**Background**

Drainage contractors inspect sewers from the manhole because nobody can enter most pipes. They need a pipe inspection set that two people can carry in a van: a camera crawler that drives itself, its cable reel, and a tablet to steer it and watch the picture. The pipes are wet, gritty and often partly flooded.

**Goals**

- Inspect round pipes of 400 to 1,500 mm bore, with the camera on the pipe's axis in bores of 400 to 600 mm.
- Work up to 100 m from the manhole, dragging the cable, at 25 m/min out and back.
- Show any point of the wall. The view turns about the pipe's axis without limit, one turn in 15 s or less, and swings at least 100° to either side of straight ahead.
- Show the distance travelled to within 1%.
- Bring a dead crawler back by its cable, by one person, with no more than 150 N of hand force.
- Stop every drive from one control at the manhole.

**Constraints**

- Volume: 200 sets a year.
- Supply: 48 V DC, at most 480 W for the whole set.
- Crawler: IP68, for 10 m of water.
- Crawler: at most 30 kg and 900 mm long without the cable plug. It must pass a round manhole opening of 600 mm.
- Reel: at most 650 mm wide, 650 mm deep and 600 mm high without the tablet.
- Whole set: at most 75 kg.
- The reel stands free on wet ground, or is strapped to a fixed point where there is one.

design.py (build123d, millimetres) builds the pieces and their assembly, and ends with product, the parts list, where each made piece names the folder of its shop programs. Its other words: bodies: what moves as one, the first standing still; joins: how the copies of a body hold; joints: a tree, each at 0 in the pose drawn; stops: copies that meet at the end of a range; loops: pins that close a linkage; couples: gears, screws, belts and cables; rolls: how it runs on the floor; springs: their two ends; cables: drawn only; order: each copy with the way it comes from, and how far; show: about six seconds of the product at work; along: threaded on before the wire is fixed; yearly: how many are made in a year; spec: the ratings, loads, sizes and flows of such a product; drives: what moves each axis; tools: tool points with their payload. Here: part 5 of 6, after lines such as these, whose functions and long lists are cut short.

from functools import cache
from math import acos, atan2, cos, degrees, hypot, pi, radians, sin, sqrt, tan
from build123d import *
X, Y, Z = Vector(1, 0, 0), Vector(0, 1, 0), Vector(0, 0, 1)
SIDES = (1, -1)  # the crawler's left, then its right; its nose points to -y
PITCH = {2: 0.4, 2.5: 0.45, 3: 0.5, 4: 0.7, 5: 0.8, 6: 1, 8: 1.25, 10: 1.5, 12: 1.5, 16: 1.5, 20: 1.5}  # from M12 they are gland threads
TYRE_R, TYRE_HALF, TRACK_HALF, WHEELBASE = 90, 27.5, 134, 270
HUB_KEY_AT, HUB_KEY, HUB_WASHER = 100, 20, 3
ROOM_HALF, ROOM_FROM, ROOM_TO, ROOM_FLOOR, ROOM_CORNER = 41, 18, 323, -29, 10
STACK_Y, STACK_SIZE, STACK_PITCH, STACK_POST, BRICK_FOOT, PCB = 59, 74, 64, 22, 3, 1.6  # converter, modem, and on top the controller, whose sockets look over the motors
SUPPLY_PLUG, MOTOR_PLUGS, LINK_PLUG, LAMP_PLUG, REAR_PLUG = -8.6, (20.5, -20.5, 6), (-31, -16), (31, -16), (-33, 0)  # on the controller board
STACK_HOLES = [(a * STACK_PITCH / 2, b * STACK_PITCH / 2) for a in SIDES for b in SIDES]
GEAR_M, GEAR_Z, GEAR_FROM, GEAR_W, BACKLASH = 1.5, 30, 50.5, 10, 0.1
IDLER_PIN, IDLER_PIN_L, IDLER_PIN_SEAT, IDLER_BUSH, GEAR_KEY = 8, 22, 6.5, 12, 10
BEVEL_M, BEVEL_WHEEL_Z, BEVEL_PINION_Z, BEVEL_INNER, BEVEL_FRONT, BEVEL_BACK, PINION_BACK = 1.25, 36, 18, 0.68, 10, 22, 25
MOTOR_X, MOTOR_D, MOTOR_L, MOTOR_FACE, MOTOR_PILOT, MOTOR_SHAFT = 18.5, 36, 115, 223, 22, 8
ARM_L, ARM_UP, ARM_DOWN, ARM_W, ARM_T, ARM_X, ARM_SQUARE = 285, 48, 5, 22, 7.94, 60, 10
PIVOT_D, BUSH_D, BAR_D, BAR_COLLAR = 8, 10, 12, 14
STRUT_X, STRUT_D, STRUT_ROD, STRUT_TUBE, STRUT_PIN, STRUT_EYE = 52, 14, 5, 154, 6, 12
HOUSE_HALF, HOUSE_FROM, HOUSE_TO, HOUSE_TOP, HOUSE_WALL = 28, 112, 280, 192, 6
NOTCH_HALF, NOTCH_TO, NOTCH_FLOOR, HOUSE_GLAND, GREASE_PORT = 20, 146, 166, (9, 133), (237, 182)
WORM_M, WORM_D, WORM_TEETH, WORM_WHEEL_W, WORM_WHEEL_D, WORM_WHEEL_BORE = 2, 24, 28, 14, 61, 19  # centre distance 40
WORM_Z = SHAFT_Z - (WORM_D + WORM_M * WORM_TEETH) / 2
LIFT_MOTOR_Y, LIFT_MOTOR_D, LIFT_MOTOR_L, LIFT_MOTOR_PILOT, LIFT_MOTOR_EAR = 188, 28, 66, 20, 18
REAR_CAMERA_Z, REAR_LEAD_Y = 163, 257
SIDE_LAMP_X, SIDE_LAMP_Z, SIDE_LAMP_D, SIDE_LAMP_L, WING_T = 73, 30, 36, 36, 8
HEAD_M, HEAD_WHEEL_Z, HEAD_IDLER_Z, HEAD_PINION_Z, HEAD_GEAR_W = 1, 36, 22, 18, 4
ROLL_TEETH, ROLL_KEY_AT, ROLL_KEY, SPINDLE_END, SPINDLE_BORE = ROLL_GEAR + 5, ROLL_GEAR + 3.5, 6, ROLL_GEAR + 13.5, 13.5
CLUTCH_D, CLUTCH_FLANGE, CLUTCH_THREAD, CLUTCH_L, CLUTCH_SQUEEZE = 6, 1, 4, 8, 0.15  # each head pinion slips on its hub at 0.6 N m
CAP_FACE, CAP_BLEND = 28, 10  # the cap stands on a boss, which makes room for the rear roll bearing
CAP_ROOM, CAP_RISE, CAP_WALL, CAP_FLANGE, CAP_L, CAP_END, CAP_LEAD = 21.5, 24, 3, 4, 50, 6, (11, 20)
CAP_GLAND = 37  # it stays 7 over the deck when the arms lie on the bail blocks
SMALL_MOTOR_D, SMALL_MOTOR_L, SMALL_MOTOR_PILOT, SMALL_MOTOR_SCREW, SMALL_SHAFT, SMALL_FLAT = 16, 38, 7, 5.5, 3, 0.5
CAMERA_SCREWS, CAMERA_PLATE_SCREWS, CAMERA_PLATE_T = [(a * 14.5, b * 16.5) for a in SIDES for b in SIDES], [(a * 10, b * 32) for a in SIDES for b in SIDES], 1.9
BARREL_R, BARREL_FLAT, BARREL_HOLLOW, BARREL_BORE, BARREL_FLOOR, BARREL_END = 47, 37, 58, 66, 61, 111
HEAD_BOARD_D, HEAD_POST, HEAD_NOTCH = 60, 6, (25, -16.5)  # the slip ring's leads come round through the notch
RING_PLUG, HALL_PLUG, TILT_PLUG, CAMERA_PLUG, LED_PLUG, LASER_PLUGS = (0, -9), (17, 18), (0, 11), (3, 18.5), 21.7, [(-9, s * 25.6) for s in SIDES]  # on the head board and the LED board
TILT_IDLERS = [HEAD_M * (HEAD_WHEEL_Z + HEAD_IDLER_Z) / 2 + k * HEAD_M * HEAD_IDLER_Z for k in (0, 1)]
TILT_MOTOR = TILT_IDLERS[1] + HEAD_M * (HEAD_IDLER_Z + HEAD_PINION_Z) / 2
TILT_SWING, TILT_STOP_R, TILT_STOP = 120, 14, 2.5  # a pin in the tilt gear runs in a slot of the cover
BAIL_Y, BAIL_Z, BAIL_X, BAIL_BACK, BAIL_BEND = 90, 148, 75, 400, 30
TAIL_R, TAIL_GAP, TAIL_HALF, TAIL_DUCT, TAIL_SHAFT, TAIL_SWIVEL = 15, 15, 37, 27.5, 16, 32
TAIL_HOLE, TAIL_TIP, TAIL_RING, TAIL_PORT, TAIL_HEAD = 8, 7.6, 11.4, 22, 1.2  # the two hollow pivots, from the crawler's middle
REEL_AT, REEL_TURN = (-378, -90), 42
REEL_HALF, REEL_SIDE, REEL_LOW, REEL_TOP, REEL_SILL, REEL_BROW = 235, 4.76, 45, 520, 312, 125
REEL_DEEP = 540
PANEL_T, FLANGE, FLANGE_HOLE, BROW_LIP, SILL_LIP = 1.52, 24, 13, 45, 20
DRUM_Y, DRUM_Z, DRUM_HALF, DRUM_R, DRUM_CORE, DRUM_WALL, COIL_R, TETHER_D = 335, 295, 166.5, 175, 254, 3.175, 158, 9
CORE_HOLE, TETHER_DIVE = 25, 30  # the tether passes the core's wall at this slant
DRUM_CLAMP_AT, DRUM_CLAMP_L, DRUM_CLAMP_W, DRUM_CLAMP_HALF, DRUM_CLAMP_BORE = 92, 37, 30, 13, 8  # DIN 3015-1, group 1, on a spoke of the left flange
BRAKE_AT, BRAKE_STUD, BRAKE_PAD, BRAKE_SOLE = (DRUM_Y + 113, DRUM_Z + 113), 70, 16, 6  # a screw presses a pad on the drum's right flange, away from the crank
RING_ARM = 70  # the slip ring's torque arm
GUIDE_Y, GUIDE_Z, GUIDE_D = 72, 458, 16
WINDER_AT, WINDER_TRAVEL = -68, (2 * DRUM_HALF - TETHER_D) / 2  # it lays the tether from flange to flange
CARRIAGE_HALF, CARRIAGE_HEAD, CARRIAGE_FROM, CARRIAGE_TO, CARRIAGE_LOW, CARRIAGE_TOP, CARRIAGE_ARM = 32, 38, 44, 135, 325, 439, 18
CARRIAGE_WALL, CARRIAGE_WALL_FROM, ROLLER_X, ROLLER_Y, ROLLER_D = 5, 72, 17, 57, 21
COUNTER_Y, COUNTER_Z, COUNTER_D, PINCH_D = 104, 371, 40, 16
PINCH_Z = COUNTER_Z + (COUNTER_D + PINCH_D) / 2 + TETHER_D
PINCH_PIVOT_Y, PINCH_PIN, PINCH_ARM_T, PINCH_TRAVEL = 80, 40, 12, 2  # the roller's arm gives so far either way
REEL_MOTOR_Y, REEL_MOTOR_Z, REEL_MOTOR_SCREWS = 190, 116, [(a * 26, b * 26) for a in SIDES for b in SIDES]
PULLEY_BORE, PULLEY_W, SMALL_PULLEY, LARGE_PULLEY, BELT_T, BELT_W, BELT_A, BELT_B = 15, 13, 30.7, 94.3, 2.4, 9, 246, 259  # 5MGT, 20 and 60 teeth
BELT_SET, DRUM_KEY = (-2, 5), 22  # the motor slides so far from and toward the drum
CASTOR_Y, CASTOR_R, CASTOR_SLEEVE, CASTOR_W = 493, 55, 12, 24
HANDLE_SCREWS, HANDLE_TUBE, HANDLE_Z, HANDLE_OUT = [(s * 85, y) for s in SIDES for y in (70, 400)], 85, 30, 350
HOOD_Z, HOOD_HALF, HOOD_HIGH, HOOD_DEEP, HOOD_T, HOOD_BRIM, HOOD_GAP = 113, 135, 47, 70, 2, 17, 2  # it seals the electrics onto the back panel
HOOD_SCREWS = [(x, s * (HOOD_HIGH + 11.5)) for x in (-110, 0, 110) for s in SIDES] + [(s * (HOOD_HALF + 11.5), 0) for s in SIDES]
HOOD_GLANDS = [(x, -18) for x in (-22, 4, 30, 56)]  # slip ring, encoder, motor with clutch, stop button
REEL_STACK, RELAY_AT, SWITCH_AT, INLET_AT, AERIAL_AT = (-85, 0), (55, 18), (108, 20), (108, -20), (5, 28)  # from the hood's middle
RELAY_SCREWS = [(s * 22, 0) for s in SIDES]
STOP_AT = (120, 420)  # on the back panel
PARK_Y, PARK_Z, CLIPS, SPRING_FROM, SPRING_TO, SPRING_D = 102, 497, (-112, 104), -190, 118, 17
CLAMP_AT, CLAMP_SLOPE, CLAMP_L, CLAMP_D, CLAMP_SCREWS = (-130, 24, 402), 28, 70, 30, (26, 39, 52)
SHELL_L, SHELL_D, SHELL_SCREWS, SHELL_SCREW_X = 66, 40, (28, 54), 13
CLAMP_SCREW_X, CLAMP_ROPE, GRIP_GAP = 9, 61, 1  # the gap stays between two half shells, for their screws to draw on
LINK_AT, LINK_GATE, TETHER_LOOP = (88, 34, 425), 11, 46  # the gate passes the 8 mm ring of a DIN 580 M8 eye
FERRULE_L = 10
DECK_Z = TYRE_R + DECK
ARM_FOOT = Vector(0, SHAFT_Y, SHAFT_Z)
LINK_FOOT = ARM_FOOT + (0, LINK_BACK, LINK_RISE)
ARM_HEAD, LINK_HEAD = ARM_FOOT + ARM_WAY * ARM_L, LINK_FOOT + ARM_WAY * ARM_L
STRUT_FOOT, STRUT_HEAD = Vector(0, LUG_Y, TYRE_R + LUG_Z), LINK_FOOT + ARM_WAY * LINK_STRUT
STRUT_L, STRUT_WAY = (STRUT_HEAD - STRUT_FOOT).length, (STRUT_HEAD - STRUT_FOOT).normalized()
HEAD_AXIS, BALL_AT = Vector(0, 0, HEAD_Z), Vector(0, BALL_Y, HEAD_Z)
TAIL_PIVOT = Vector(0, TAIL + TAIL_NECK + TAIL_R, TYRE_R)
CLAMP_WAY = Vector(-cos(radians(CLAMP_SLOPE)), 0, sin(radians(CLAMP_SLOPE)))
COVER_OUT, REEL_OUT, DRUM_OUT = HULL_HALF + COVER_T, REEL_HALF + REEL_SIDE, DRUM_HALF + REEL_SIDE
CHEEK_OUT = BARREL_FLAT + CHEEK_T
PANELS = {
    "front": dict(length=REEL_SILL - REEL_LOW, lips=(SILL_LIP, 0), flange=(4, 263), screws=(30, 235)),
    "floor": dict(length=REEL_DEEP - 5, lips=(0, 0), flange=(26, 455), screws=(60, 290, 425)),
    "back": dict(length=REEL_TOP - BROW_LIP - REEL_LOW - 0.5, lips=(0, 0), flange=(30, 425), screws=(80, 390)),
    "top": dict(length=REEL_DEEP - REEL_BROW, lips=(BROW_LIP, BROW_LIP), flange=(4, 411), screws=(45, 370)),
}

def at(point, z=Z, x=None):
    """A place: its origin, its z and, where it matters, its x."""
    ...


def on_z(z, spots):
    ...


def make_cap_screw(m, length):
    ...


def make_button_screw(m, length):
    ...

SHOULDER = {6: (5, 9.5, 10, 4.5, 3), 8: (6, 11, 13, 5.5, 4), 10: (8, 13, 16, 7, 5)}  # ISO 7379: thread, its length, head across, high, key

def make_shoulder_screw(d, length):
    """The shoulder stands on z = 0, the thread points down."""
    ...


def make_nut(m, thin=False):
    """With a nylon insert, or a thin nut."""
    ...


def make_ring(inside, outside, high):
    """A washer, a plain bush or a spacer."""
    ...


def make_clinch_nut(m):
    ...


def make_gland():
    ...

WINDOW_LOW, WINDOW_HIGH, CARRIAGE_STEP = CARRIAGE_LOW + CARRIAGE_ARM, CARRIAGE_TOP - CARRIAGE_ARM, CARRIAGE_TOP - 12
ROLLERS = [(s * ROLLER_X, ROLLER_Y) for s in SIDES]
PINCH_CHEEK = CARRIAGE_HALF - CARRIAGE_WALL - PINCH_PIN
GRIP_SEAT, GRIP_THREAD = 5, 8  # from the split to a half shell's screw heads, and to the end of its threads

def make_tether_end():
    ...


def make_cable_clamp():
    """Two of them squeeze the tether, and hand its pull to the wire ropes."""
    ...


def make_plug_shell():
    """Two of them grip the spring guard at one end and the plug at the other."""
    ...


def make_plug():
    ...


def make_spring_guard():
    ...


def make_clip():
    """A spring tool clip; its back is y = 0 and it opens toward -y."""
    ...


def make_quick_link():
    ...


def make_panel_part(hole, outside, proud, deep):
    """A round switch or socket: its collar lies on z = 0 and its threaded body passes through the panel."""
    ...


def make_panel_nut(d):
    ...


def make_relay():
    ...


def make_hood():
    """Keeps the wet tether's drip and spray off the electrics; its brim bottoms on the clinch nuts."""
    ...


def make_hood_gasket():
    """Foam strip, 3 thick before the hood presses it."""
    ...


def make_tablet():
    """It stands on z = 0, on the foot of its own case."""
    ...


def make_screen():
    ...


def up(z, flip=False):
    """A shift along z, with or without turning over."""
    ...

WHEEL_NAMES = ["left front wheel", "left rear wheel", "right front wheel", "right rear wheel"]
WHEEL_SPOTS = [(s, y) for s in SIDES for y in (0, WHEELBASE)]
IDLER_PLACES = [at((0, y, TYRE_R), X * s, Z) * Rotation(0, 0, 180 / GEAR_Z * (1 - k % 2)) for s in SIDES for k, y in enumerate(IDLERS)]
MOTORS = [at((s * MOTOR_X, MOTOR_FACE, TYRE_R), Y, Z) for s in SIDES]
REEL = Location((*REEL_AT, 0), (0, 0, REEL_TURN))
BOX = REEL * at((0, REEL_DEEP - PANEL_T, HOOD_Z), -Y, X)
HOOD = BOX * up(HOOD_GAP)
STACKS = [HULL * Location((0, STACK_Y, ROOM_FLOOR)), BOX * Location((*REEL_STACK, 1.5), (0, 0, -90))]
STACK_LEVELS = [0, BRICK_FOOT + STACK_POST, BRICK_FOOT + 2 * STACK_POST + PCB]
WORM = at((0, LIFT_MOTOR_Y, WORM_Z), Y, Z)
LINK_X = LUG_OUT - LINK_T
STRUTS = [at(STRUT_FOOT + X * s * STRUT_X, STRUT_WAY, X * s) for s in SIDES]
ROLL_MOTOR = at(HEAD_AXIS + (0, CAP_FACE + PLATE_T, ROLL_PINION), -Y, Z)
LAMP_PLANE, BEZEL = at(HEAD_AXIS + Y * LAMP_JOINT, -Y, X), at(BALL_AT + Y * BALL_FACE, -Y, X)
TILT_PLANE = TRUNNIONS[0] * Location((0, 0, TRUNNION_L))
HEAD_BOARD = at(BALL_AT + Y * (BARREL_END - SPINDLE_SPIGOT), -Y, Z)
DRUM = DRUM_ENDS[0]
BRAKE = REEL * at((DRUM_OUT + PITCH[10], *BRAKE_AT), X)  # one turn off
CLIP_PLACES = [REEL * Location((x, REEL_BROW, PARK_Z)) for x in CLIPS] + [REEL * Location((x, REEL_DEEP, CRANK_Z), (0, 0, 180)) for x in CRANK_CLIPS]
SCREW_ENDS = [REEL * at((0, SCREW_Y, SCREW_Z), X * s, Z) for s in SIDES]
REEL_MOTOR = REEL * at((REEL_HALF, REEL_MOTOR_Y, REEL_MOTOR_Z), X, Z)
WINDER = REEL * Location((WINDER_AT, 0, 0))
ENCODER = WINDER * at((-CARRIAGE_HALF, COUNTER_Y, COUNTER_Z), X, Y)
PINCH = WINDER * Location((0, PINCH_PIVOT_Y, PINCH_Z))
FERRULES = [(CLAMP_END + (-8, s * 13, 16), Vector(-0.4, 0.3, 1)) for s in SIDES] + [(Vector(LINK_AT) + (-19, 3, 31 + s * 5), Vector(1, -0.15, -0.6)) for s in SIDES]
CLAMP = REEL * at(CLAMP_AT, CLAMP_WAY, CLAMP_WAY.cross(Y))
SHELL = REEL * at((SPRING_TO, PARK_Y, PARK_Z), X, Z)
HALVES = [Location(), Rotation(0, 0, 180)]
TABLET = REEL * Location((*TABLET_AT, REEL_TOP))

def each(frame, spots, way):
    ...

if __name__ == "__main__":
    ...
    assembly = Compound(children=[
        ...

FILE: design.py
        *[WINDER * at((x, y, PINCH_Z), X) * make_shoulder_screw(6, PINCH_PIN) for x, y in ((CARRIAGE_WALL - CARRIAGE_HALF, PINCH_PIVOT_Y), (PINCH_CHEEK, COUNTER_Y))],  # Pinch pivot
        PINCH * at((-CARRIAGE_HALF, 0, 0), -X) * make_nut(5, thin=True),  # Pivot nut-3
        # reel: the tether's end, parked
        REEL * make_tether_end(),  # Tether end-1

        *[CLAMP * half * make_cable_clamp() for half in HALVES],  # Cable clamp
        *[p * make_cap_screw(4, 12) for half in HALVES for p in each(CLAMP * half, [(CLAMP_SCREW_X, GRIP_SEAT, z) for z in CLAMP_SCREWS], Y)],  # Clamp screw
        *[SHELL * half * make_plug_shell() for half in HALVES],  # Plug shell
        *[p * make_cap_screw(4, 12) for half in HALVES for p in each(SHELL * half, [(SHELL_SCREW_X, GRIP_SEAT, z) for z in SHELL_SCREWS], Y)],  # Shell screw
        SHELL * up(SHELL_L) * make_plug(),  # Tether plug-1
        SHELL * up(SPRING_FROM - SPRING_TO) * make_spring_guard(),  # Spring guard-1
        *[p * make_clip() for p in CLIP_PLACES],  # Clip
        *[p * at((0, -0.8, 0), -Y) * make_button_screw(4, 10) for p in CLIP_PLACES],  # Clip screw
        *[p * at((0, PANEL_T, 0), Y) * make_nut(4) for p in CLIP_PLACES],  # Clip nut
        REEL * at(LINK_AT, -Y, X) * make_quick_link(),  # Quick link-1
        *[REEL * at(*ferrule) * up(-FERRULE_L / 2) * make_ring(2.1, 5.5, FERRULE_L) for ferrule in FERRULES],  # Ferrule
        # reel: electrics and tablet
        *[p * make_clinch_nut(3) for p in each(STACKS[1], on_z(-1.5, STACK_HOLES), Z)],  # Stack nut
        *[p * make_clinch_nut(4) for p in each(BOX * Location(RELAY_AT), on_z(-PANEL_T, RELAY_SCREWS), -Z)],  # Relay nut
        BOX * Location(RELAY_AT) * make_relay(),  # Relay-1
        *[p * make_button_screw(4, 8) for p in each(BOX * Location(RELAY_AT), on_z(2, RELAY_SCREWS), Z)],  # Relay screw
        REEL * at((STOP_AT[0], REEL_DEEP, STOP_AT[1]), Y) * make_panel_part(22, 40, 28, 35),  # Stop button-1
        BOX * at((*SWITCH_AT, -PANEL_T), -Z) * make_panel_part(19, 16, 6, 25),  # Power switch-1
        BOX * at((*INLET_AT, -PANEL_T), -Z) * make_panel_part(20, 18, 12, 18),  # Supply inlet-1
        BOX * at((*AERIAL_AT, -PANEL_T), -Z) * make_panel_part(12, 14, 28, 14),  # Aerial-1
        REEL * at((STOP_AT[0], REEL_DEEP - PANEL_T, STOP_AT[1]), -Y) * make_panel_nut(22),  # Stop button nut-1
        BOX * Location(SWITCH_AT) * make_panel_nut(19),  # Power switch nut-1
        BOX * Location(INLET_AT) * make_panel_nut(20),  # Supply inlet nut-1
        BOX * Location(AERIAL_AT) * make_panel_nut(12),  # Aerial nut-1
        HOOD * make_hood(),  # Hood-1
        BOX * make_hood_gasket(),  # Hood gasket-1
        *[p * make_clinch_nut(4) for p in each(BOX, on_z(0, HOOD_SCREWS), Z)],  # Hood nut
        *[p * make_button_screw(4, 6) for p in each(HOOD, on_z(HOOD_T, HOOD_SCREWS), Z)],  # Hood screw
        *[p * make_gland() for p in each(HOOD, on_z(HOOD_DEEP + HOOD_T, HOOD_GLANDS), Z)],  # Hood gland
        *[p * make_panel_nut(12) for p in each(HOOD, on_z(HOOD_DEEP, HOOD_GLANDS), -Z)],  # Gland nut
        TABLET * make_tablet(),  # Tablet-1
        TABLET * make_screen(),  # Screen-1
    ])


# ================================================================ the product
ALUMINIUM, SHEET, STAINLESS, WET_STAINLESS = "aluminium 6061-T6", "aluminium 5052-H32", "stainless steel 304", "stainless steel 316"
BLUE, RUBBER, BLACK, BRIGHT = "#1257c8 paint", "black rubber", "black plastic", "stainless steel"


def made(material, finish, *names):
    return {name: {"folder": name.lower().replace(" ", "_"), "material": material, "finish": finish} for name in names}


def bought(what, material=None, finish=None, grams=None, *threads, **more):
    return {"bought": what, **{k: v for k, v in dict(material=material, finish=finish, grams=grams, threads=list(threads)).items() if v}, **more}


def screws(**kinds):
    return {name.replace("_", " "): {"bought": what, "material": STAINLESS, "finish": BRIGHT} for name, what in kinds.items()}


def thread(d, start, end, male=False, pitch=None):
    return {"male": male, "d": d, "pitch": pitch or PITCH[d], "from": start, "to": end}


def tapped(d, spots, start, end):
    return [thread(d, [x, y, start], [x, y, end]) for x, y in spots]


def unit(what, *parts):
    """The parts (name, material, finish, grams, threads ...) of one bought unit."""
    return {name: bought(what, *rest) for name, *rest in parts}


def bearing(name, number):
    return {name: bought(f"BEARING {number}"), f"{name} ring": bought(f"BEARING {number}")}


def o_ring(what):
    return bought(what, "rubber NBR", RUBBER)


def shoulder_screw(d, length):
    m, depth = SHOULDER[d][:2]
    return bought(f"shoulder screw {d} x {length}, M{m}, with locking patch", STAINLESS, BRIGHT, None, thread(m, [0, 0, 0], [0, 0, -depth], True))


def key(width, length, material="steel C45", finish="steel"):
    return bought(f"parallel key DIN 6885 A {width} x {width} x {length}", material, finish)


def panel_part(name, what, d, finish, grams):
    """A switch or socket with the nut that it is sold with."""
    return unit(what, (name, "PA6", finish, grams, thread(d, [0, 0, 0], [0, 0, -12], True, 1)), (f"{name} nut", "PA6", BLACK, 2, thread(d, [0, 0, 0], [0, 0, 4], pitch=1)))


def post(length, stud):
    return bought(f"hexagon spacer M3 x {length}, male-female", "brass C360", "brass", None, thread(3, [0, 0, 0], [0, 0, -stud], True), thread(3, [0, 0, length], [0, 0, length - min(length - 1, 9)]))


PIECES = {
    **made(ALUMINIUM, "aluminium", "Hull", "Lid", "Side cover", "Bulkhead", "Wheel hub", "Lift housing", "Worm cradle", "Worm cap", "Carrier", "Lamp face", "Side lamp", "Carrier cap", "Spindle", "Barrel", "Cheek", "Cheek cover",
           "Camera ball", "Bezel", "Window ring", "Bail block", "Tail seat", "Tail swivel", "Floor bar", "Carriage", "Pinch arm", "Drum core", "Counter wheel", "Cable clamp", "Plug shell", "Drive stub", "Idle stub"),
    **made(ALUMINIUM, "black paint", "Stay rod"),
    **made(WET_STAINLESS, BRIGHT, "Front axle", "Rear axle", "Lift shaft", "Long pivot bar", "Short pivot bar", "Trunnion", "Tail shaft"),  # from bright drawn bar; axles and lift shaft are hard-chromed under their seals
    **made(WET_STAINLESS, "chrome", "Seal sleeve"),  # hard-chromed and ground
    **made("stainless steel 303", BRIGHT, "Head pinion"),
    **made(STAINLESS, BRIGHT, "Lift arm", "Lift link", "Bumper", "Left bracket", "Right bracket", "Bail strap", "Bail rod", "Pinch spring"),  # the rods are bright drawn
    **made("case-hardening steel 16MnCr5", "steel", "Axle gear", "Idler gear"),
    **made("alloy steel 42CrMo4", "steel", "Worm"),
    **made("steel C45", "steel", "Outer spacer", "Inner spacer"),
    **made("brass C360", "brass", "Roll gear", "Tilt gear", "Clutch hub"),
    **made("acetal (POM)", "white plastic", "Roller", "Tilt idler"),
    **made(SHEET, "aluminium", "Motor plate", "Camera plate", "Left side", "Right side"),
    **made(SHEET, "black paint", "Drum flange"),
    **made(SHEET, BLUE, "Front panel", "Floor panel", "Back panel", "Top panel"),
    **made("ABS", "#e2ded2 plastic", "Belt guard", "Hood"),
    **made("FR4", "green plastic", "Controller board", "Head board", "LED board"),
    # Every screw of the crawler, and every set screw, goes in with medium thread locker.
    **screws(Lid_screw="ISO10642 M4x12", Cover_screw="ISO7380 M3x12", Bulkhead_screw="ISO4762 M4x60", Sole_screw="ISO4762 M4x16", Drive_motor_screw="ISO4762 M4x12", Hub_screw="ISO4762 M6x12", Rim_bolt="ISO4017 M6x16",
             Rim_joiner="ISO4017 M5x10", Rim_nut="ISO7040 M5", Sole_dowel="ISO2338 4x16", Cradle_dowel="ISO2338 4x10", Clutch_nut="ISO4035 M6x0.75", Window_screw="ISO4762 M2x5",
             Module_screw="ISO4762 M3x6", Housing_screw="ISO7380 M4x10", Cradle_screw="ISO4762 M4x30", Lift_motor_screw="ISO4762 M3x16", Worm_screw="ISO4026 M4x4", Pivot_nut="ISO4035 M5", Arm_screw="ISO7380 M5x12",
             Lamp_face_screw="ISO4762 M2.5x12", Side_lamp_nut="ISO4035 M10x1", Cap_screw="ISO7380 M3x10", Plate_screw="ISO4762 M2.5x8", Slip_ring_screw="ISO4762 M2x5", Roll_motor_screw="ISO4762 M2x5",
             Tilt_motor_screw="ISO4762 M2x8", Spindle_screw="ISO10642 M3x12", Head_board_screw="ISO4762 M3x5", Short_cheek_screw="ISO4762 M2.5x8", Long_cheek_screw="ISO4762 M2.5x20", Tilt_gear_screw="ISO4762 M2.5x25",
             Trunnion_screw="ISO4762 M2.5x20", Camera_screw="ISO4762 M2x5", Camera_plate_screw="ISO4762 M2.5x8", Bezel_screw="ISO4762 M2.5x10", LED_board_screw="ISO4762 M2.5x6", Bracket_screw="ISO7380 M5x12",
             Bumper_screw="ISO7380 M4x12", Bail_block_screw="ISO4762 M4x25", Tail_screw="ISO4762 M4x16", Idler_pin="ISO2338 8x22", Cheek_dowel="ISO2338 3x8", Tilt_pin="ISO2338 4x10",
             Tilt_stop="ISO2338 2.5x6", Panel_nut="CLINCH M4", Panel_screw="ISO7380 M4x10", Floor_bar_screw="ISO7380 M5x12", Foot_screw="ISO7380 M8x25", Castor_bolt="ISO7380 M8x40", Castor_washer="ISO7089 M8", Castor_nut="ISO7040 M8", Handle_screw="ISO7380 M5x20", Tie_rod="ROD M8x364.5", Tie_nut="ISO7040 M8",
             Stub_screw="ISO4762 M6x12", Drum_clamp_screw="ISO4762 M6x40", Drum_clamp_nut="ISO7040 M6",
             Drum_bearing_bolt="ISO7380 M8x25", Drum_bearing_nut="ISO7040 M8", Torque_arm_screw="ISO7380 M5x12", Reel_motor_screw="ISO7380 M5x12", Guard_screw="ISO7380 M4x16",
             Guard_nut="ISO10511 M4", Roller_nut="ISO7040 M6", Counter_pin="ISO2338 8x20", Pinch_screw="ISO4026 M10x6", Hood_nut="CLINCH M4", Hood_screw="ISO7380 M4x6",
             Guide_screw="ISO7380 M6x16", Stay_screw="ISO7380 M6x16", Screw_bearing_bolt="ISO7380 M6x20", Screw_bearing_nut="ISO7040 M6", Slider_screw="ISO7380 M4x40", Pawl_nut_screw="ISO4762 M5x70",
             Roller_screw="ISO4762 M6x110", Encoder_screw="ISO4762 M3x8", Counter_wheel_screw="ISO4026 M4x6", Clamp_screw="ISO4762 M4x12", Shell_screw="ISO4762 M4x12", Clip_screw="ISO7380 M4x10", Clip_nut="ISO10511 M4",
             Stack_nut="CLINCH M3", Relay_nut="CLINCH M4", Relay_screw="ISO7380 M4x8", Pulley_screw="ISO4026 M4x6", Collar_screw="ISO4026 M4x4", Rotor_screw="ISO4026 M3x4", Hub_washer="thick washer DIN 7349 M6", Arm_washer="washer DIN 9021 M5"),
    **bearing("Inner axle bearing", 6902), **bearing("Outer axle bearing", 6003), **bearing("Pinion bearing", 6902), **bearing("Lift bearing", 6802),
    **unit("deep-groove ball bearing 6904, 20 x 37 x 9", ("Roll bearing", "bearing steel 100Cr6", "steel", 24), ("Roll bearing ring", "bearing steel 100Cr6", "steel", 13)),
    **unit("angular contact ball bearing 7901, 25 degrees, 12 x 24 x 6", ("Worm bearing", "bearing steel 100Cr6", "steel", 7), ("Worm bearing ring", "bearing steel 100Cr6", "steel", 4)),
    **unit("thin-section ball bearing 6705, 25 x 32 x 4", ("Tilt bearing", "bearing steel 100Cr6", "steel", 5), ("Tilt bearing ring", "bearing steel 100Cr6", "steel", 2)),
    **{name: o_ring(f"O-ring {size}") for name, size in {"Lid seal": "250 x 2", "Cover seal": "227 x 2", "Housing seal": "121 x 2", "Lamp seal": "72 x 1.5", "Cap seal": "62 x 1.5", "Cheek seal": "88 x 1.5", "Bezel seal": "80 x 1.5"}.items()},
    **{name: o_ring(f"ORING {size}") for name, size in {"Spindle seal": "63x2", "Barrel seal": "20x1.5", "Trunnion seal": "20x1.5", "Ball seal": "17.5x1.5", "Window seal": "50x1.5", "Tail seal": "10x1.5", "Swivel seal": "12.8x2"}.items()},
    "Axle seal": o_ring("pressure-rated radial shaft lip seal 16 x 28 x 6, 3 bar"),  # two to an axle, back to back: against the water, and for the gas
    **{name: o_ring(f"pressure-rated radial shaft seal with two opposed lips, {size}, 3 bar") for name, size in {"Lift seal": "15 x 24 x 7", "Roll seal": "25 x 35 x 6"}.items()},
    "Tolerance ring": bought("tolerance ring 17 x 19 x 15, slips at 24 N m", "stainless spring steel 301", BRIGHT, 2, flexible=True),
    "Gear key": key(5, GEAR_KEY), "Hub key": key(4, HUB_KEY, STAINLESS, BRIGHT), "Roll key": key(3, ROLL_KEY), "Pulley key": key(5, GEAR_KEY), "Drum key": key(5, DRUM_KEY),
    "Arm pivot": shoulder_screw(PIVOT_D, 10), "Link pivot": shoulder_screw(PIVOT_D, 8), "Spring pivot": shoulder_screw(STRUT_PIN, STRUT_EYE), "Bail pivot": shoulder_screw(PIVOT_D, 5),
    "Castor sleeve": bought("spacer sleeve 8.2 x 12 x 24", STAINLESS, BRIGHT), "Pinch pivot": shoulder_screw(6, PINCH_PIN), "Board post": post(STACK_POST, 8), "Head post": post(HEAD_POST, 5),
    "Bevel clip": bought("DIN6799 9"),
    "Idler bush": bought("sintered bronze bush 8 x 12 x 12", "sintered bronze", "bronze"),
    "Pivot bush": bought("flanged acetal bush 8 x 10 x 7", "acetal (POM)", "dark grey plastic"),
    "Thrust washer": bought("polymer thrust washer 15 x 29 x 1.5", "acetal (POM)", "light grey plastic"),
    "Lock nut": bought("slotted lock nut M20 x 1", STAINLESS, BRIGHT, None, thread(20, [0, 0, 0], [0, 0, 4], pitch=1)),
    "Bevel wheel": bought("hardened bevel gear, module 1.25, 36 teeth, hexagon bore 12", "case-hardening steel 16MnCr5", "blackened steel"),
    "Bevel pinion": bought("hardened bevel pinion, module 1.25, 18 teeth, ground hub 15 x 19, D-bore 8", "case-hardening steel 16MnCr5", "blackened steel"),
    "Pinion spacer": bought("spacer ring 25 x 28 x 5", "mild steel S235", "steel"),
    "Pinion shim": bought("shim ring DIN 988 20 x 28 x 0.5, chosen on assembly", "mild steel S235", "steel"),
    "Worm shim": bought("shim ring DIN 988 17 x 24 x 0.2, chosen on assembly", "mild steel S235", "steel"),
    "Worm wheel": bought("throated bronze worm wheel, module 2, 28 teeth, centre distance 40, bore 19", "phosphor bronze", "bronze"),
    "Disc spring": bought("disc spring DIN 2093 A 12.5 x 6.2 x 0.7", "spring steel", "blackened steel", flexible=True),
    "Grease screw": bought("sealing screw M5 x 8 with O-ring", STAINLESS, BRIGHT, None, thread(5, [0, 0, 0], [0, 0, -8], True)),
    **unit("DC gear motor 36 mm, 24 V 70 W, 71:1, 5 N m at 99 rpm, with Hall feedback", ("Drive motor", "mild steel S235", "dark grey paint", 590), ("Drive motor shaft", "steel C45", "steel", 14)),
    **unit("DC gear motor 28 mm, 24 V 12 W, 270:1, 2 N m at 24 rpm, with Hall feedback", ("Lift motor", "mild steel S235", "dark grey paint", 210), ("Lift motor shaft", "steel C45", "steel", 5)),
    **unit("DC gear motor 16 mm, 24 V 1.5 W, 850:1, 0.45 N m at 10 rpm, with Hall feedback", ("Head motor", "mild steel S235", "steel", 42, *tapped(2, [(0, s * SMALL_MOTOR_SCREW) for s in SIDES], 0, -4)), ("Head motor shaft", "steel C45", "steel", 1)),
    **unit("DC gear motor 62 mm, 24 V 70 W, 30:1, 5 N m at 100 rpm, with electromagnetic clutch", ("Reel motor", "mild steel S235", "dark grey paint", 2100, *tapped(5, REEL_MOTOR_SCREWS, 0, -10)), ("Reel motor shaft", "steel C45", "steel", 70)),
    **unit("pneumatic wheel 180 x 55 on a split steel rim, with inner tube and bent valve", ("Tyre", "rubber NR", "#222326 rubber", 420), ("Inner tube", "rubber", RUBBER, 70), ("Tyre valve", "brass C360", "brass", 12),
           ("Rim", "steel DC01", "#e8480f paint")),
    "Solid tyre": bought("solid rubber tyre 125 x 21", "rubber NR", "#1c1c1e rubber"),
    **unit("stainless gas spring 5/14, 60 stroke, 80 N", ("Gas spring", "stainless steel 316", BRIGHT, 85), ("Gas spring rod", "stainless steel 316", "chrome", 25)),
    "Converter": bought("DC converter module 48 V (30 to 60) to 24 V 360 W, fused", ALUMINIUM, "dark grey paint", 140),
    "Modem": bought("two-wire tether modem with video encoder, pressure sensor and inclinometer, 48 V 4 W, passes 10 A", "FR4", "#1e5a34 plastic", 45),
    "Router": bought("two-wire tether modem with wireless router, 48 V 6 W, passes 10 A", "FR4", "#1e5a34 plastic", 70),
    **{name: bought("GLAND M12", finish=BLACK) for name in ("Gland", "Hood gland")},
    "Gland nut": bought("gland lock nut M12 x 1.5", "PA6", BLACK, None, thread(12, [0, 0, 0], [0, 0, 4])),
    "Hood gasket": bought("closed-cell EPDM foam strip 6 x 3, self-adhesive", "foam", RUBBER),
    "Small gland": bought("cable gland M6 for 2 to 3.2 mm, IP68", "brass C360", "nickel", 3, thread(6, [0, 0, 0], [0, 0, -3], True)),
    "Cable bush": bought("cable bush 4 x 6 x 16 with flange", "PA6", BLACK),
    "Tail bush": bought("cable bush 6.5 x 8 x 16 with flange", "PA6", BLACK),
    "Port plug": bought("blanking plug M20 x 1.5 with O-ring, IP68", ALUMINIUM, "aluminium", None, thread(20, [0, 0, 0], [0, 0, -5], True)),
    "Drum clamp": bought("half of a clamp body DIN 3015-1, group 1, bore 8", ALUMINIUM, "aluminium"),
    "Grommet": bought("push-in rubber grommet, bore 8, for a hole of 14 in 5 mm sheet", "rubber NBR", RUBBER),
    "Fill valve": bought("gas fill valve M8 with bonded seal and cap", "brass C360", "nickel", 6, thread(8, [0, 0, 0], [0, 0, -6], True)),
    "Rear camera": bought("sealed rear camera 2 MP with LED ring, M16, 24 V 3 W, IP68", STAINLESS, BRIGHT, 35, thread(16, [0, 0, 0], [0, 0, -10], True)),
    "Camera": bought("zoom block camera 4 MP, 10x, 12 V 4 W", ALUMINIUM, BLACK, 95, *tapped(2, CAMERA_SCREWS, 0, -5)),
    "LED spot": bought("LED spot module 24 mm with driver, 24 V 8 W", ALUMINIUM, "chrome", 12),
    "Lamp glass": bought("toughened glass disc 27 x 2", "glass", "clear"),
    "Window": bought("coated sapphire window 50 x 4", "glass", "#26282c plastic", 31),
    "LED lens": bought("LED lens 9 mm", "acrylic", "#f1ecd8 plastic"),
    "Laser": bought("laser module 6 x 10, 5 V 0.1 W", "brass C360", "brass", 2),
    "Laser glass": bought("coated glass disc 6 x 1.5", "glass", "#3c5cae plastic"),
    "Rotor sleeve": bought("silicone sleeve 5 x 7 x 45", "silicone", RUBBER),
    "Head plug": bought("keyed wire-to-wire plug and socket, 12 ways, 3 A", "PA6", BLACK, 2),
    **unit("capsule slip ring 12.4 mm, 12 ways, 2 A", ("Head slip ring", "PA6", BLACK, 9), ("Head slip rotor", "PA6", BLACK, 2)),
    **unit("through-bore slip ring 30 x 78, 2 ways, 10 A", ("Drum slip ring", ALUMINIUM, "dark grey paint", 260, thread(5, [RING_ARM, 0, REEL_HALF], [RING_ARM, 0, REEL_HALF - 12])), ("Drum slip rotor", ALUMINIUM, "aluminium", 40, thread(3, [-15, 0, 2.5], [-19, 0, 2.5]))),
    "Tail socket": bought("watertight bulkhead socket, 6 poles, 10 A, M16, IP68", STAINLESS, BRIGHT, 60, thread(16, [0, 0, 0], [0, 0, -10], True)),
    "Tether plug": bought("watertight cable plug, 6 poles, 10 A, IP68", STAINLESS, BRIGHT, 95),
    "Tow eye": bought("eye bolt DIN 580 M8", STAINLESS, BRIGHT, None, thread(8, [0, 0, 0], [0, 0, -13], True)),
    "Foot": bought("rubber foot 52 x 45 with M8 insert", "rubber NR", RUBBER, None, thread(8, [0, 0, 0], [0, 0, -18])),
    "Castor": bought("trolley wheel 110 x 24, bore 12", "PA6", BLACK, 150),
    **unit("telescopic trolley handle with push-button lock", ("Handle sleeve", ALUMINIUM, BLACK, 380, *tapped(5, HANDLE_SCREWS, REEL_LOW, REEL_LOW - 7.5)), ("Handle grip", "PA6", "#23262e plastic", 260)),
    "Tether coil": bought("aramid tether cable 9 mm, 2 x 2.5 mm2, 120 m, breaks at 300 kg", "TPU", "#cf4410 plastic", 12000),
    **unit("round flanged bearing unit, bore 25", ("Drum bearing", ALUMINIUM, "steel", 420), ("Drum bearing ring", "bearing steel 100Cr6", "steel", 80, thread(4, [-12.5, 0, 3.5], [-17, 0, 3.5]))),
    **unit("two-bolt flanged bearing unit, bore 15", ("Screw bearing", "zinc", "blackened steel", 80), ("Screw bearing ring", "bearing steel 100Cr6", "steel", 20)),
    **{name: bought(f"toothed pulley 5MGT, {teeth} teeth, keyed bore 15", ALUMINIUM, "aluminium", None, thread(4, [-PULLEY_BORE / 2, 0, PULLEY_W / 2], [-d / 2, 0, PULLEY_W / 2]))
       for name, teeth, d in (("Small pulley", 20, SMALL_PULLEY), ("Large pulley", 60, LARGE_PULLEY))},
    "Drum belt": bought("toothed belt 5MGT, 9 wide, 665 long", "rubber CR", RUBBER),
    "Winder belt": bought("toothed belt 5MGT, 9 wide, 665 long", "rubber CR", RUBBER),
    "Guide rod": bought("hardened chromed shaft 16 x 470, ends tapped M6", "hardened shaft steel", "chrome", None, *[thread(6, [0, 0, s * REEL_HALF], [0, 0, s * (REEL_HALF - 15)]) for s in SIDES]),
    "Slider": bought("linear ball bearing block SC16LUU", ALUMINIUM, "aluminium", 370),
    **unit("self-reversing lead screw 20 x 27, 324 stroke, with pawl nut", ("Reversing screw", "steel C45", "steel", 1100), ("Pawl nut", ALUMINIUM, "#1d2140 paint", 330)),
    **unit("rotary encoder 50 mm, 1000 pulses, 5 V 0.3 W", ("Encoder", ALUMINIUM, BLACK, 170), ("Encoder shaft", STAINLESS, BRIGHT, 13)),
    "Roller sleeve": bought("spacer sleeve 6.2 x 8 x 78", STAINLESS, BRIGHT),
    "Tether end": bought("aramid tether cable 9 mm, 2 x 2.5 mm2, its last 0.6 m", "TPU", "#e4560f plastic", 60),
    "Pinch roller": bought("rubber-covered pinch roller 16 x 40, bore 6", "acetal (POM)", RUBBER, 8),
    "Spring guard": bought("close-wound spring guard 17 x 330", "stainless spring steel 301", "#8f9094 paint", 190),
    "Clip": bought("spring tool clip 17 mm", "stainless spring steel 301", BRIGHT, flexible=True),
    "Quick link": bought("large-opening quick link 4 mm, opens 11", STAINLESS, BRIGHT),
    "Ferrule": bought("crimp ferrule for 2 mm wire rope", ALUMINIUM, "aluminium"),
    "Crank": bought("hand crank 200 with a 17 square and a revolving handle", ALUMINIUM, BLACK),
    "Brake nut": bought("self-clinching nut M10", STAINLESS, BRIGHT, None, thread(10, [0, 0, -0.9], [0, 0, 7.5])),
    "Brake knob": bought("star knob 50 with a stainless stud M10 x 70", STAINLESS, BLACK, 70, thread(10, [0, 0, 0], [0, 0, -BRAKE_STUD], True)),
    "Brake pad": bought("thrust pad 25 with a brass M10 insert", "PA6", BLACK, 12, thread(10, [0, 0, BRAKE_PAD], [0, 0, BRAKE_SOLE])),
    "Relay": bought("power relay, coil 48 V 2 W, contacts 60 V DC 20 A", "PA6", BLACK, 45),
    **panel_part("Stop button", "latching emergency stop button 22 mm, 48 V 5 A, IP67, its back potted with its lead", 22, "red plastic", 45),
    **panel_part("Power switch", "latching power switch 19 mm, 48 V 16 A", 19, BLACK, 20),
    **panel_part("Supply inlet", "supply socket 20 mm, 48 V 16 A, with a 10 A time-lag fuse", 20, BLACK, 20),
    **panel_part("Aerial", "stub aerial 2.4 GHz with an M12 stem and lead", 12, BLACK, 15),
    **unit("13 inch tablet with folding stand", ("Tablet", ALUMINIUM, BLACK, 640), ("Screen", "glass", "#1b3263 plastic", 120)),
}
PIECES["Side lamp"]["threads"] = [thread(10, [0, 0, -3], [0, 0, -WING_T - 7], True, 1)]
PIECES["Clutch hub"]["threads"] = [thread(CLUTCH_D, [0, 0, CLUTCH_L], [0, 0, CLUTCH_THREAD], True, 0.75)]
PIECES["Spindle"]["threads"] = [thread(20, [0, 0, SPINDLE_END], [0, 0, ROLL_TEETH + 3.6], True, 1)]


def c(name, *numbers):
    """Copies of a piece by their numbers; a range stands for all its numbers."""
    return [f"{name}-{k}" for n in numbers or (1,) for k in (n if isinstance(n, range) else (n,))]


def run(first, last):
    return range(first, last + 1)


def one(*names):
    return [f"{name}-1" for name in names]


def pair(*names):
    return [copy for name in names for copy in c(name, 1, 2)]


def in_reel(point, winder=False):
    return ((WINDER if winder else REEL) * Location(Vector(point))).position


def reel_way(way):
    return Vector(way).rotate(Axis.Z, REEL_TURN)


def way_of(place, way=Z):
    return (place * Location(Vector(way))).position - place.position


ACROSS, BACK = reel_way(X), reel_way(Y)
SIDE_NAMES = ("left", "right")
AXLES = ["Front axle-1", "Rear axle-1", "Front axle-2", "Rear axle-2"]
IDLER_NAMES = [f"{side} idler {k}" for side in SIDE_NAMES for k in run(1, 5)]

PANEL_PARTS = ("Stop button", "Power switch", "Supply inlet", "Aerial")
CLUTCH_PARTS = ("Head motor shaft", "Head pinion", "Clutch hub", "Disc spring", "Clutch nut")
PANEL_NUTS = [f"{name} nut" for name in PANEL_PARTS]

BODIES = {
    "hull": one("Hull"),
    **{name: [AXLES[k - 1], *c("Inner axle bearing ring", k), *c("Outer axle bearing ring", k), *c("Axle gear", k), *c("Gear key", k), *c("Wheel hub", k), *c("Hub key", k), *c("Hub washer", k), *c("Hub screw", k),
              *c("Solid tyre", k), *c("Rim", k), *c("Tyre", k), *c("Inner tube", k), *c("Tyre valve", k), *(copy for piece in ("Rim bolt", "Rim joiner", "Rim nut") for copy in c(piece, run(4 * k - 3, 4 * k))),
              *(f"{piece}-{k // 2}" for piece in ("Bevel wheel", "Bevel clip") if k % 2 == 0)] for k, name in enumerate(WHEEL_NAMES, 1)},
    **{name: c("Idler gear", k) + c("Idler bush", k) for k, name in enumerate(IDLER_NAMES, 1)},
    **{f"{side} motor": c("Drive motor shaft", k) + c("Bevel pinion", k) + c("Pinion bearing ring", 2 * k - 1, 2 * k) for k, side in enumerate(SIDE_NAMES, 1)},
    "worm": one("Worm", "Worm screw", "Lift motor shaft") + pair("Worm bearing ring"),
    "arms": one("Lift shaft", "Worm wheel", "Tolerance ring") + pair("Lift bearing ring", "Lift arm", "Arm washer", "Arm screw", "Pivot bush", "Thrust washer"),
    **{f"{side} link": c("Lift link", k) + c("Pivot bush", k + 2, k + 4) + c("Spring pivot", k + 2) + c("Pivot nut", k) for k, side in enumerate(SIDE_NAMES, 1)},
    **{f"{side} spring": c("Gas spring", k) for k, side in enumerate(SIDE_NAMES, 1)},
    **{f"{side} spring rod": c("Gas spring rod", k) for k, side in enumerate(SIDE_NAMES, 1)},
    "carrier": one("Carrier", "Long pivot bar", "Lamp face", "Lamp seal", "Fill valve", "Carrier cap", "Cap seal", "Motor plate", "Head slip rotor", "Rotor sleeve", "Head plug", "Head motor", "Roll seal", "Outer spacer")
    + pair("Arm pivot", "Small gland", "Side lamp", "Side lamp nut", "Plate screw", "Roll motor screw", "Roll bearing") + c("Short pivot bar", 2) + c("Link pivot", 3, 4) + c("Gland", 2)
    + c("Lamp face screw", run(1, 7)) + c("LED spot", run(1, 4)) + c("Lamp glass", run(1, 4)) + c("Cap screw", run(1, 4)),
    "roll motor": one(*CLUTCH_PARTS),
    "fork": one("Barrel", "Spindle", "Seal sleeve", "Inner spacer", "Roll gear", "Roll key", "Lock nut", "Spindle seal", "Head board", "Head slip ring") + c("Head motor", 2)
    + pair("Slip ring screw", "Roll bearing ring", "Cheek", "Barrel seal", "Cheek cover", "Cheek seal", "Tilt bearing", "Trunnion seal", "Tilt pin", "Tilt motor screw") + c("Spindle screw", run(1, 4)) + c("Head post", run(1, 3))
    + c("Head board screw", run(1, 3)) + c("Cheek dowel", run(1, 4)) + c("Short cheek screw", run(1, 6)) + c("Long cheek screw", run(1, 8)),
    "tilt motor": [f"{name}-2" for name in CLUTCH_PARTS],
    **{f"tilt idler {k}": c("Tilt idler", k) for k in (1, 2)},
    "camera": one("Camera ball", "Tilt gear", "Tilt stop", "Camera plate", "Camera", "Bezel", "Bezel seal", "Window", "Window seal", "Window ring", "LED board", "Cable bush") + pair("Trunnion", "Ball seal", "Tilt bearing ring", "Laser", "Laser glass")
    + c("Tilt gear screw", run(1, 3)) + c("Trunnion screw", run(1, 3)) + c("Bezel screw", run(1, 12)) + [copy for name in ("Camera screw", "Camera plate screw", "Window screw", "LED board screw", "LED lens") for copy in c(name, run(1, 4))],
    "bail": pair("Bail strap") + one("Bail rod"),
    "tail": one("Tail swivel", "Tail socket"),
    "reel": one("Floor panel", "Left side", "Right side", "Front panel", "Back panel", "Top panel", "Handle sleeve", "Drum slip ring", "Torque arm screw", "Reel motor", "Drum belt", "Winder belt", "Belt guard", "Guide rod", "Stay rod",
                "Tether end", "Tether plug", "Spring guard", "Relay", *PANEL_PARTS, *PANEL_NUTS, "Tablet", "Screen", "Router", "Hood", "Hood gasket", "Brake nut", "Crank")
    + pair("Foot", "Foot screw", "Floor bar", "Castor sleeve", "Castor washer", "Castor bolt", "Castor nut", "Drum bearing", "Guide screw", "Stay screw", "Screw bearing", "Cable clamp", "Plug shell", "Relay nut", "Relay screw")
    + [copy for name, count in {"Panel nut": 18, "Panel screw": 18, "Floor bar screw": 4, "Handle screw": 4, "Drum bearing bolt": 8, "Drum bearing nut": 8, "Reel motor screw": 4, "Guard screw": 4, "Screw bearing bolt": 4,
                                "Screw bearing nut": 4, "Stack nut": 4, "Clamp screw": 6, "Shell screw": 4, "Guard nut": 4, "Clip": 4, "Clip screw": 4, "Clip nut": 4, "Ferrule": 4,
                                "Hood nut": 8, "Hood screw": 8, "Hood gland": 4, "Gland nut": 4}.items() for copy in c(name, run(1, count))]
    + c("Converter", 2) + c("Controller board", 2) + c("Board post", run(9, 16)) + c("Module screw", run(5, 8)),
    "drum": one("Drum core", "Grommet", "Drive stub", "Idle stub", "Tether coil", "Drum slip rotor", "Rotor screw", "Large pulley", "Drum key") + pair("Drum flange", "Drum bearing ring", "Collar screw") + c("Small pulley", 2) + c("Pulley screw", 2, 3)
    + c("Tie rod", run(1, 4)) + c("Tie nut", run(1, 8)) + c("Stub screw", run(1, 8)) + pair("Drum clamp", "Drum clamp screw", "Drum clamp nut"),
    "reel motor": one("Reel motor shaft", "Small pulley", "Pulley key", "Pulley screw"),
    "winder screw": one("Reversing screw") + pair("Screw bearing ring") + c("Large pulley", 2) + c("Pulley key", 2) + c("Pulley screw", 4),
    "winder": one("Carriage", "Slider", "Pawl nut", "Encoder", "Pinch pivot", "Pinch spring", "Pinch screw") + c("Pivot nut", 3) + c("Pivot bush", 7)
    + pair("Pawl nut screw", "Roller screw", "Roller nut", "Roller sleeve") + c("Slider screw", run(1, 4)) + c("Encoder screw", run(1, 4)),
    "counter": one("Encoder shaft", "Counter wheel", "Counter wheel screw", "Counter pin"),
    "pinch arm": one("Pinch arm") + c("Pinch pivot", 2),
    "brake": one("Brake knob", "Brake pad"),
    "pinch roller": one("Pinch roller"),
    **{f"roller {k}": c("Roller", k) for k in (1, 2)},
    **{f"castor {k}": c("Castor", k) for k in (1, 2)},
    "handle": one("Handle grip"),
    "quick link": one("Quick link"),
}


def joins(how, copies, *onto):
    """Each copy is joined to the one beside it in onto, which repeats if it is shorter."""
    return [[copy, onto[k % len(onto)], how] for k, copy in enumerate(copies)]


JOINS = [
    *joins("press", pair("Sole dowel") + c("Idler pin", run(1, 10)), "Hull-1"),
    *joins("press", c("Axle seal", run(1, 8)), *c("Side cover", 1, 1, 2, 2)),
    *joins("press", c("Inner axle bearing ring", run(1, 4)) + c("Outer axle bearing ring", run(1, 4)), *AXLES),
    *joins("press", c("Idler bush", run(1, 10)), *c("Idler gear", run(1, 10))),
    *joins("snap", pair("Bevel clip"), *pair("Rear axle")),
    *joins("glue", c("Solid tyre", run(1, 4)), *c("Wheel hub", run(1, 4))),  # bonded
    *joins("press", c("Pinion bearing", run(1, 4)), "Bulkhead-1"),
    *joins("press", c("Pinion bearing ring", run(1, 4)), *c("Bevel pinion", 1, 1, 2, 2)),
    *joins("press", pair("Worm bearing ring"), "Worm-1"),
    *joins("press", pair("Lift bearing", "Lift seal", "Cradle dowel") + one("Short pivot bar"), "Lift housing-1"),
    *joins("press", pair("Lift bearing ring"), "Lift shaft-1"),
    *joins("press", c("Tolerance ring", 1, 1), *one("Lift shaft", "Worm wheel")),
    *joins("press", c("Pivot bush", run(1, 7)), *pair("Lift arm", "Lift link", "Lift link"), "Carriage-1"),
    *joins("press", one("Long pivot bar", "Roll seal") + c("Short pivot bar", 2) + pair("Roll bearing"), "Carrier-1"),  # the bearings with retaining compound too, against a knock on the head
    *joins("glue", c("LED spot", run(1, 4)), *c("Lamp face", 1, 1), *pair("Side lamp")),  # heat-conducting epoxy
    *joins("glue", c("Lamp glass", run(1, 4)), *c("Lamp face", 1, 1), *pair("Side lamp")),  # optical epoxy
    *joins("press", c("Rotor sleeve", 1, 1), *one("Head slip rotor", "Motor plate")),
    *joins("glue", one("Cable bush"), "Trunnion-2"),  # silicone
    *joins("press", one("Seal sleeve"), "Spindle-1"),  # retaining compound seals this seat
    *joins("glue", pair("Clutch hub"), *pair("Head motor shaft")),  # retaining compound; the flat carries the torque
    *joins("press", pair("Tilt bearing ring"), *pair("Trunnion")),
    *joins("press", pair("Tilt pin"), "Cheek-1"),
    *joins("press", c("Cheek dowel", run(1, 4)), "Barrel-1"),
    *joins("glue", c("LED lens", run(1, 4)) + pair("Laser", "Laser glass"), "Bezel-1"),  # optical epoxy
    *joins("press", one("Tilt stop"), "Tilt gear-1"),
    *joins("weld", pair("Bail strap"), "Bail rod-1"),  # TIG
    *joins("glue", one("Tail bush"), "Tail shaft-1"),  # epoxy
    *joins("press", pair("Tail shaft"), "Tail seat-1"),  # retaining compound seals these seats
    *joins("press", c("Panel nut", run(1, 18)), *(f"{name.capitalize()} panel-1" for name, panel in PANELS.items() for _ in panel["screws"])),
    *joins("press", c("Stack nut", run(1, 4)) + pair("Relay nut") + c("Hood nut", run(1, 8)), "Back panel-1"),
    *joins("glue", one("Hood gasket"), "Back panel-1"),
    *joins("press", one("Brake nut"), "Right side-1"),
    *joins("press", one("Counter pin"), "Counter wheel-1"),
    *joins("snap", one("Grommet"), "Drum flange-2"),
    *joins("press", pair("Screw bearing ring"), "Reversing screw-1"),
    *[join for shell in pair("Plug shell") for join in joins("clamp", one("Tether plug", "Spring guard"), shell)],
    *joins("clamp", c("Clip", run(1, 4)), *c("Spring guard", 1, 1), *c("Crank", 1, 1)),
    *joins("clamp", pair("Cable clamp"), "Tether end-1"),
    *joins("crimp", one("Tether plug"), "Tether end-1"),  # its contacts are crimped, and its back is potted in epoxy
    *joins("rests", one("Tablet"), "Top panel-1"),
]


def hinge(name, on, point, axis, moves=None, **more):
    return {"name": name, "type": "hinge", "on": on, "moves": moves or name, "at": point, "axis": axis, **more}


def slide(name, on, point, axis, span, moves=None, **more):
    return {**hinge(name, on, point, axis, moves, **more), "type": "slide", "range": span}


LIFT_SWING, LINK_EYE = ARM_UP - ARM_DOWN, Vector(LINK_AT) + Z * 22.3
PINCH_SWING = degrees(PINCH_TRAVEL / (COUNTER_Y - PINCH_PIVOT_Y))

JOINTS = [
    *[hinge(name, "hull", [s * TRACK_HALF, y, TYRE_R], X) for name, (s, y) in zip(WHEEL_NAMES, WHEEL_SPOTS)],
    *[hinge(name, "hull", (p * up(GEAR_FROM)).position, X) for name, p in zip(IDLER_NAMES, IDLER_PLACES)],
    *[hinge(f"{side} motor", "hull", m.position, Y) for side, m in zip(SIDE_NAMES, MOTORS)],
    hinge("lift", "hull", ARM_FOOT, -X, "arms", range=[-LIFT_SWING, 0]),  # the gas springs end it above, the bail blocks below
    hinge("worm", "hull", WORM.position, Y),
    hinge("carrier", "arms", ARM_HEAD, X, range=[-LIFT_SWING, 0]),
    *[hinge(f"{side} link", "hull", LINK_FOOT + X * s * LINK_X, -X, range=[-LIFT_SWING, 0]) for side, s in zip(SIDE_NAMES, SIDES)],
    *[hinge(f"{side} spring", "hull", p.position, X, range=[-15, 1]) for side, p in zip(SIDE_NAMES, STRUTS)],
    *[slide(f"{side} spring rod", f"{side} spring", p.position + STRUT_WAY * STRUT_TUBE, STRUT_WAY, [-55, 1]) for side, p in zip(SIDE_NAMES, STRUTS)],
    hinge("head roll", "carrier", HEAD_AXIS, Y, "fork"),
    hinge("roll motor", "carrier", ROLL_MOTOR.position, Y),
    hinge("tilt", "fork", BALL_AT, X, "camera", range=[-TILT_SWING, TILT_SWING]),
    *[hinge(f"tilt idler {k}", "fork", TILT_PLANE.position + Y * y, X) for k, y in enumerate(TILT_IDLERS, 1)],
    hinge("tilt motor", "fork", TILT_PLANE.position + Y * TILT_MOTOR, X),
    hinge("bail", "hull", [0, BAIL_Y, BAIL_Z], X, range=[0, 90], holds_by="hand"),
    hinge("tail", "hull", TAIL_PIVOT, X, range=[0, 90], holds_by="hand"),
    slide("reel", "hull", in_reel((0, 0, 0)), Y, [0, 900], loose=True),
    hinge("drum", "reel", DRUM.position, ACROSS),
    {**hinge("brake", "reel", BRAKE.position, -ACROSS, range=[0, 360]), "type": "screw", "pitch": PITCH[10]},
    hinge("reel motor", "reel", REEL_MOTOR.position, ACROSS),
    hinge("winder screw", "reel", SCREW_ENDS[0].position, ACROSS),
    slide("winder", "reel", in_reel((0, GUIDE_Y, GUIDE_Z), True), ACROSS, [-WINDER_TRAVEL - WINDER_AT, WINDER_TRAVEL - WINDER_AT]),
    hinge("counter", "winder", ENCODER.position, ACROSS),
    hinge("pinch arm", "winder", PINCH.position, ACROSS, range=[-PINCH_SWING, PINCH_SWING], holds_by="load"),
    hinge("pinch roller", "pinch arm", in_reel((0, COUNTER_Y, PINCH_Z), True), ACROSS),
    *[hinge(f"roller {k}", "winder", in_reel((*p, WINDOW_LOW), True), Z) for k, p in enumerate(ROLLERS, 1)],
    *[hinge(f"castor {k}", "reel", in_reel((s * REEL_OUT, CASTOR_Y, CASTOR_R)), ACROSS) for k, s in enumerate(SIDES, 1)],
    slide("handle", "reel", in_reel((0, 40, HANDLE_Z)), -BACK, [0, HANDLE_OUT], holds_by=one("Handle grip", "Handle sleeve")),
    hinge("quick link", "reel", in_reel(LINK_EYE), BACK, range=[-20, 20], slack=True),
]
LOOPS = [
    *[{"between": [f"{side} link", "carrier"], "at": LINK_HEAD + X * s * LINK_X, "axis": X} for side, s in zip(SIDE_NAMES, SIDES)],
    *[{"between": [f"{side} spring rod", f"{side} link"], "at": STRUT_HEAD + X * s * STRUT_X, "axis": X} for side, s in zip(SIDE_NAMES, SIDES)],
]


def couple(follows, drive, ratio, follower, driver, **more):
    return {"follows": follows, "drive": drive, **({"ratio": ratio} if ratio else {}), "between": [follower, driver], **more}


def gear_train(k, side):
    """From the rear axle forward, through the five idlers."""
    joints = [f"{side} rear wheel", *IDLER_NAMES[5 * k : 5 * k + 5][::-1], f"{side} front wheel"]
    gears = c("Axle gear", 2 * k + 2) + c("Idler gear", run(5 * k + 1, 5 * k + 5))[::-1] + c("Axle gear", 2 * k + 1)
    return [couple(joints[i + 1], joints[i], -1, gears[i + 1], gears[i]) for i in range(6)]


COUPLES = [
    *gear_train(0, "left"), *gear_train(1, "right"),
    *[couple(f"{side} motor", f"{side} rear wheel", s * BEVEL_WHEEL_Z / BEVEL_PINION_Z, f"Bevel pinion-{k}", f"Bevel wheel-{k}") for k, side, s in zip((1, 2), SIDE_NAMES, SIDES)],
    couple("worm", "lift", WORM_TEETH, "Worm-1", "Worm wheel-1"),
    couple("roll motor", "head roll", -HEAD_WHEEL_Z / HEAD_PINION_Z, "Head pinion-1", "Roll gear-1"),
    couple("tilt idler 1", "tilt", -HEAD_WHEEL_Z / HEAD_IDLER_Z, "Tilt idler-1", "Tilt gear-1"),
    couple("tilt idler 2", "tilt idler 1", -1, "Tilt idler-2", "Tilt idler-1"),
    couple("tilt motor", "tilt idler 2", -HEAD_IDLER_Z / HEAD_PINION_Z, "Head pinion-2", "Tilt idler-2"),
    couple("reel motor", "drum", None, "Small pulley-1", "Large pulley-1", belt="Drum belt-1"),
    couple("winder screw", "drum", None, "Large pulley-2", "Small pulley-2", belt="Winder belt-1"),
    couple("winder", "winder screw", 3 * TETHER_D / 360, "Pawl nut-1", "Reversing screw-1", unit=True),  # one stroke only: at each end the pawl turns back by itself
]
DRIVES = [
    *[{"joint": f"{side} rear wheel", "by": c("Drive motor", k) + c("Drive motor shaft", k), "rated": 9.6, "peak": 14, "speed": 297} for k, side in enumerate(SIDE_NAMES, 1)],  # 28 m/min
    {"joint": "lift", "by": one("Lift motor", "Lift motor shaft"), "rated": 20, "peak": 24, "speed": 5},  # the worm holds by itself; the gas springs take 5 of the 16 N m when folded
    {"joint": "head roll", "by": one("Head motor", "Head motor shaft"), "rated": 0.8, "peak": 1.2, "speed": 30},
    {"joint": "tilt", "by": c("Head motor", 2) + c("Head motor shaft", 2), "rated": 0.7, "peak": 1.1, "speed": 30},
    {"joint": "drum", "by": one("Reel motor", "Reel motor shaft"), "rated": 14, "peak": 22, "speed": 200},
]


# ---------------------------------------------------------------- cables, those inside
def cable(d, body, *way, finish=RUBBER):
    """The way lists (point, direction); a body's name among them holds from there on. Points on the reel are in its own frame."""
    through = []
    for item in way:
        if isinstance(item, str):
            body = item
            continue
        point, heading = Vector(item[0]), Vector(item[1]).normalized()
        through.append([body, in_reel(point), reel_way(heading)] if body in ("reel", "drum", "winder", "quick link") else [body, point, heading])
    return {"d": d, "finish": finish, "through": through}


def socket(level, x, stack=STACKS[0]):
    """On a stack of converter (0), modem or router (1) and controller (2)."""
    return (stack * Location((x, STACK_SIZE / 2 if level == 2 else 30, STACK_LEVELS[level] + (10, 6, PCB + 4)[level]))).position


def reel_socket(level, x):
    return socket(level, x, REEL.inverse() * STACKS[1])


def on_board(place, spot):
    """The top of an upright plug on a board."""
    return (place * Location((*spot, PCB + 6))).position


def on_bezel(*point):
    return (BEZEL * Location(point)).position


def in_head(*point):
    return HEAD_AXIS + point


def through_cheek(z):
    """The way from the barrel through the right cheek into its trunnion."""
    return [(BALL_AT + (x, y, z), way) for x, y, way in ((-BARREL_FLAT - 3, TILT_MOTOR, -X), (-CHEEK_OUT, TILT_MOTOR - 9, -Y), (-CHEEK_OUT - 2, 8, -Y), (4.5 - CHEEK_OUT, 0, X))]


def on_back(spot, deep):
    return Vector(spot[0], REEL_DEEP - deep, spot[1])


def in_hood(spot, deep):
    return on_back(spot, deep) + Z * HOOD_Z


def through_hood(k):
    """The way out through one of the hood's glands."""
    return [(in_hood(HOOD_GLANDS[k], HOOD_DEEP + deep), -Y) for deep in (-6, 30)]


def to_stop(z):
    """The way from the hood to the stop button, with a drip loop."""
    return [*through_hood(3), ((105, 420, 80 + z), X), ((148, 470, 100 + z), Y), ((148, 524 - z, 170), Z), ((135, 524 - z, 340), Z), ((122, 488 - z, 402), Z), (on_back(STOP_AT, 35) + Z * z, Y)]


def to_rear_camera(x):
    """The way over the right drive motor, round the worm cradle and up the lift housing."""
    return [((x - 27, MOTOR_FACE - 20, 119.5), Y), ((x - 27, 246, 119.5), Y), ((-14, REAR_LEAD_Y - x, 122), X), ((0, REAR_LEAD_Y - x, DECK_Z + 1), Z), ((0, REAR_LEAD_Y - x, REAR_CAMERA_Z - 8), Z), ((x, HOUSE_TO - 10, REAR_CAMERA_Z), Y)]


def round_head_board():
    """The way from the slip ring through the head board's notch."""
    out = way_of(HEAD_BOARD, (*HEAD_NOTCH, 0)).normalized()
    return [(HEAD_BOARD.position, out - Y), (HEAD_BOARD.position + out * 15 - Y * 3, out), (HEAD_BOARD.position + out * 29 - Y * (HEAD_POST + PCB + 2), -Y)]


LINK_TOP, DIMMER_TOP, REAR_TOP = (on_board(STACKS[0] * up(STACK_LEVELS[2]), spot) for spot in (LINK_PLUG, LAMP_PLUG, REAR_PLUG))
REEL_LINK, REEL_CLUTCH = (on_board(REEL.inverse() * STACKS[1] * up(STACK_LEVELS[2]), spot) for spot in (LINK_PLUG, LAMP_PLUG))
RING_TOP, HALL_TOP, TILT_TOP, CAMERA_TOP = (on_board(HEAD_BOARD * up(HEAD_POST), spot) for spot in (RING_PLUG, HALL_PLUG, TILT_PLUG, CAMERA_PLUG))
TAIL_WAY = Vector(0, 1, -1).normalized()
CAP_ENTRY, RELAY_TOP = in_head(0, CAP_FACE + CAP_L - 8, CAP_GLAND), in_hood(RELAY_AT, PANEL_T + 34)
DRUM_GRIP, DIVE_WAY = Vector(DRUM_CLAMP_HALF - DRUM_HALF, DRUM_Y, DRUM_Z + DRUM_CLAMP_AT), -TAIL_WAY.rotate(Axis.X, 90 - TETHER_DIVE)
TETHER_Z = COUNTER_Z + (COUNTER_D + TETHER_D) / 2
ROPE_FROM = Vector(CLAMP_AT) + CLAMP_WAY * CLAMP_ROPE - CLAMP_WAY.cross(Y) * CLAMP_SCREW_X
ORANGE, ROPE = "#e4560f plastic", "blackened steel"
CABLES = [
    # hull: tether to modem and converter (two PTFE cores of 1 mm2, through the tail shaft), controller, motors, rear camera
    cable(2, "tail", (TAIL_PIVOT + Y * (TAIL_SWIVEL - 10), -Y), "hull", (TAIL_PIVOT + X * 7, X), (TAIL_PIVOT + X * TAIL_PORT, X), (TAIL_PIVOT + (TAIL_DUCT + 1, -8, 0), -Y), ((TAIL_DUCT, ROOM_TO - 1, TYRE_R), -Y),
          ((27, WHEELBASE + 15, 119.5), -Y), ((27, MOTOR_FACE - 20, 119.5), -Y), ((30, 114, 114), -Y), ((28, 101, 102), -Z), (socket(1, 18), -Y)),
    cable(2.5, "hull", (socket(1, -13), Y), ((-13, 100, 82), -Z), (socket(0, -13), -Y)),
    cable(3, "hull", (socket(0, 13), Y), ((4, 103, 84), Z), ((-3, 110, 106), Z), (socket(2, SUPPLY_PLUG), -Y)),
    cable(2, "hull", (LINK_TOP, Z), (LINK_TOP + (2, 8, 9), Y), (LINK_TOP + (2, 48, 9), Y), ((-29, 103, 108), -Z), (socket(1, -8), -Y)),
    cable(2, "hull", (DIMMER_TOP, Z), (DIMMER_TOP + (0, 8, 8), Y), (DIMMER_TOP + (-2, 52, 8), Y), ((19, 119, 121), Y), ((18, 132, 135), (-0.1, 0.2, 1)), ((*HOUSE_GLAND, NOTCH_FLOOR - 8), Z)),
    *[cable(4, "hull", (socket(2, x), Y), ((s * MOTOR_X, MOTOR_FACE - MOTOR_L + 11, TYRE_R + MOTOR_D / 2 - 1), (0, 1, -1))) for s, x in zip(SIDES, MOTOR_PLUGS)],
    cable(2.5, "hull", (socket(2, MOTOR_PLUGS[2]), Y), ((0, LIFT_MOTOR_Y - LIFT_MOTOR_L, WORM_Z), Y)),
    cable(2, "hull", (socket(1, -18), Y), ((-25, 101, 102), Z), ((-27, 114, 114), Y), *to_rear_camera(1)),
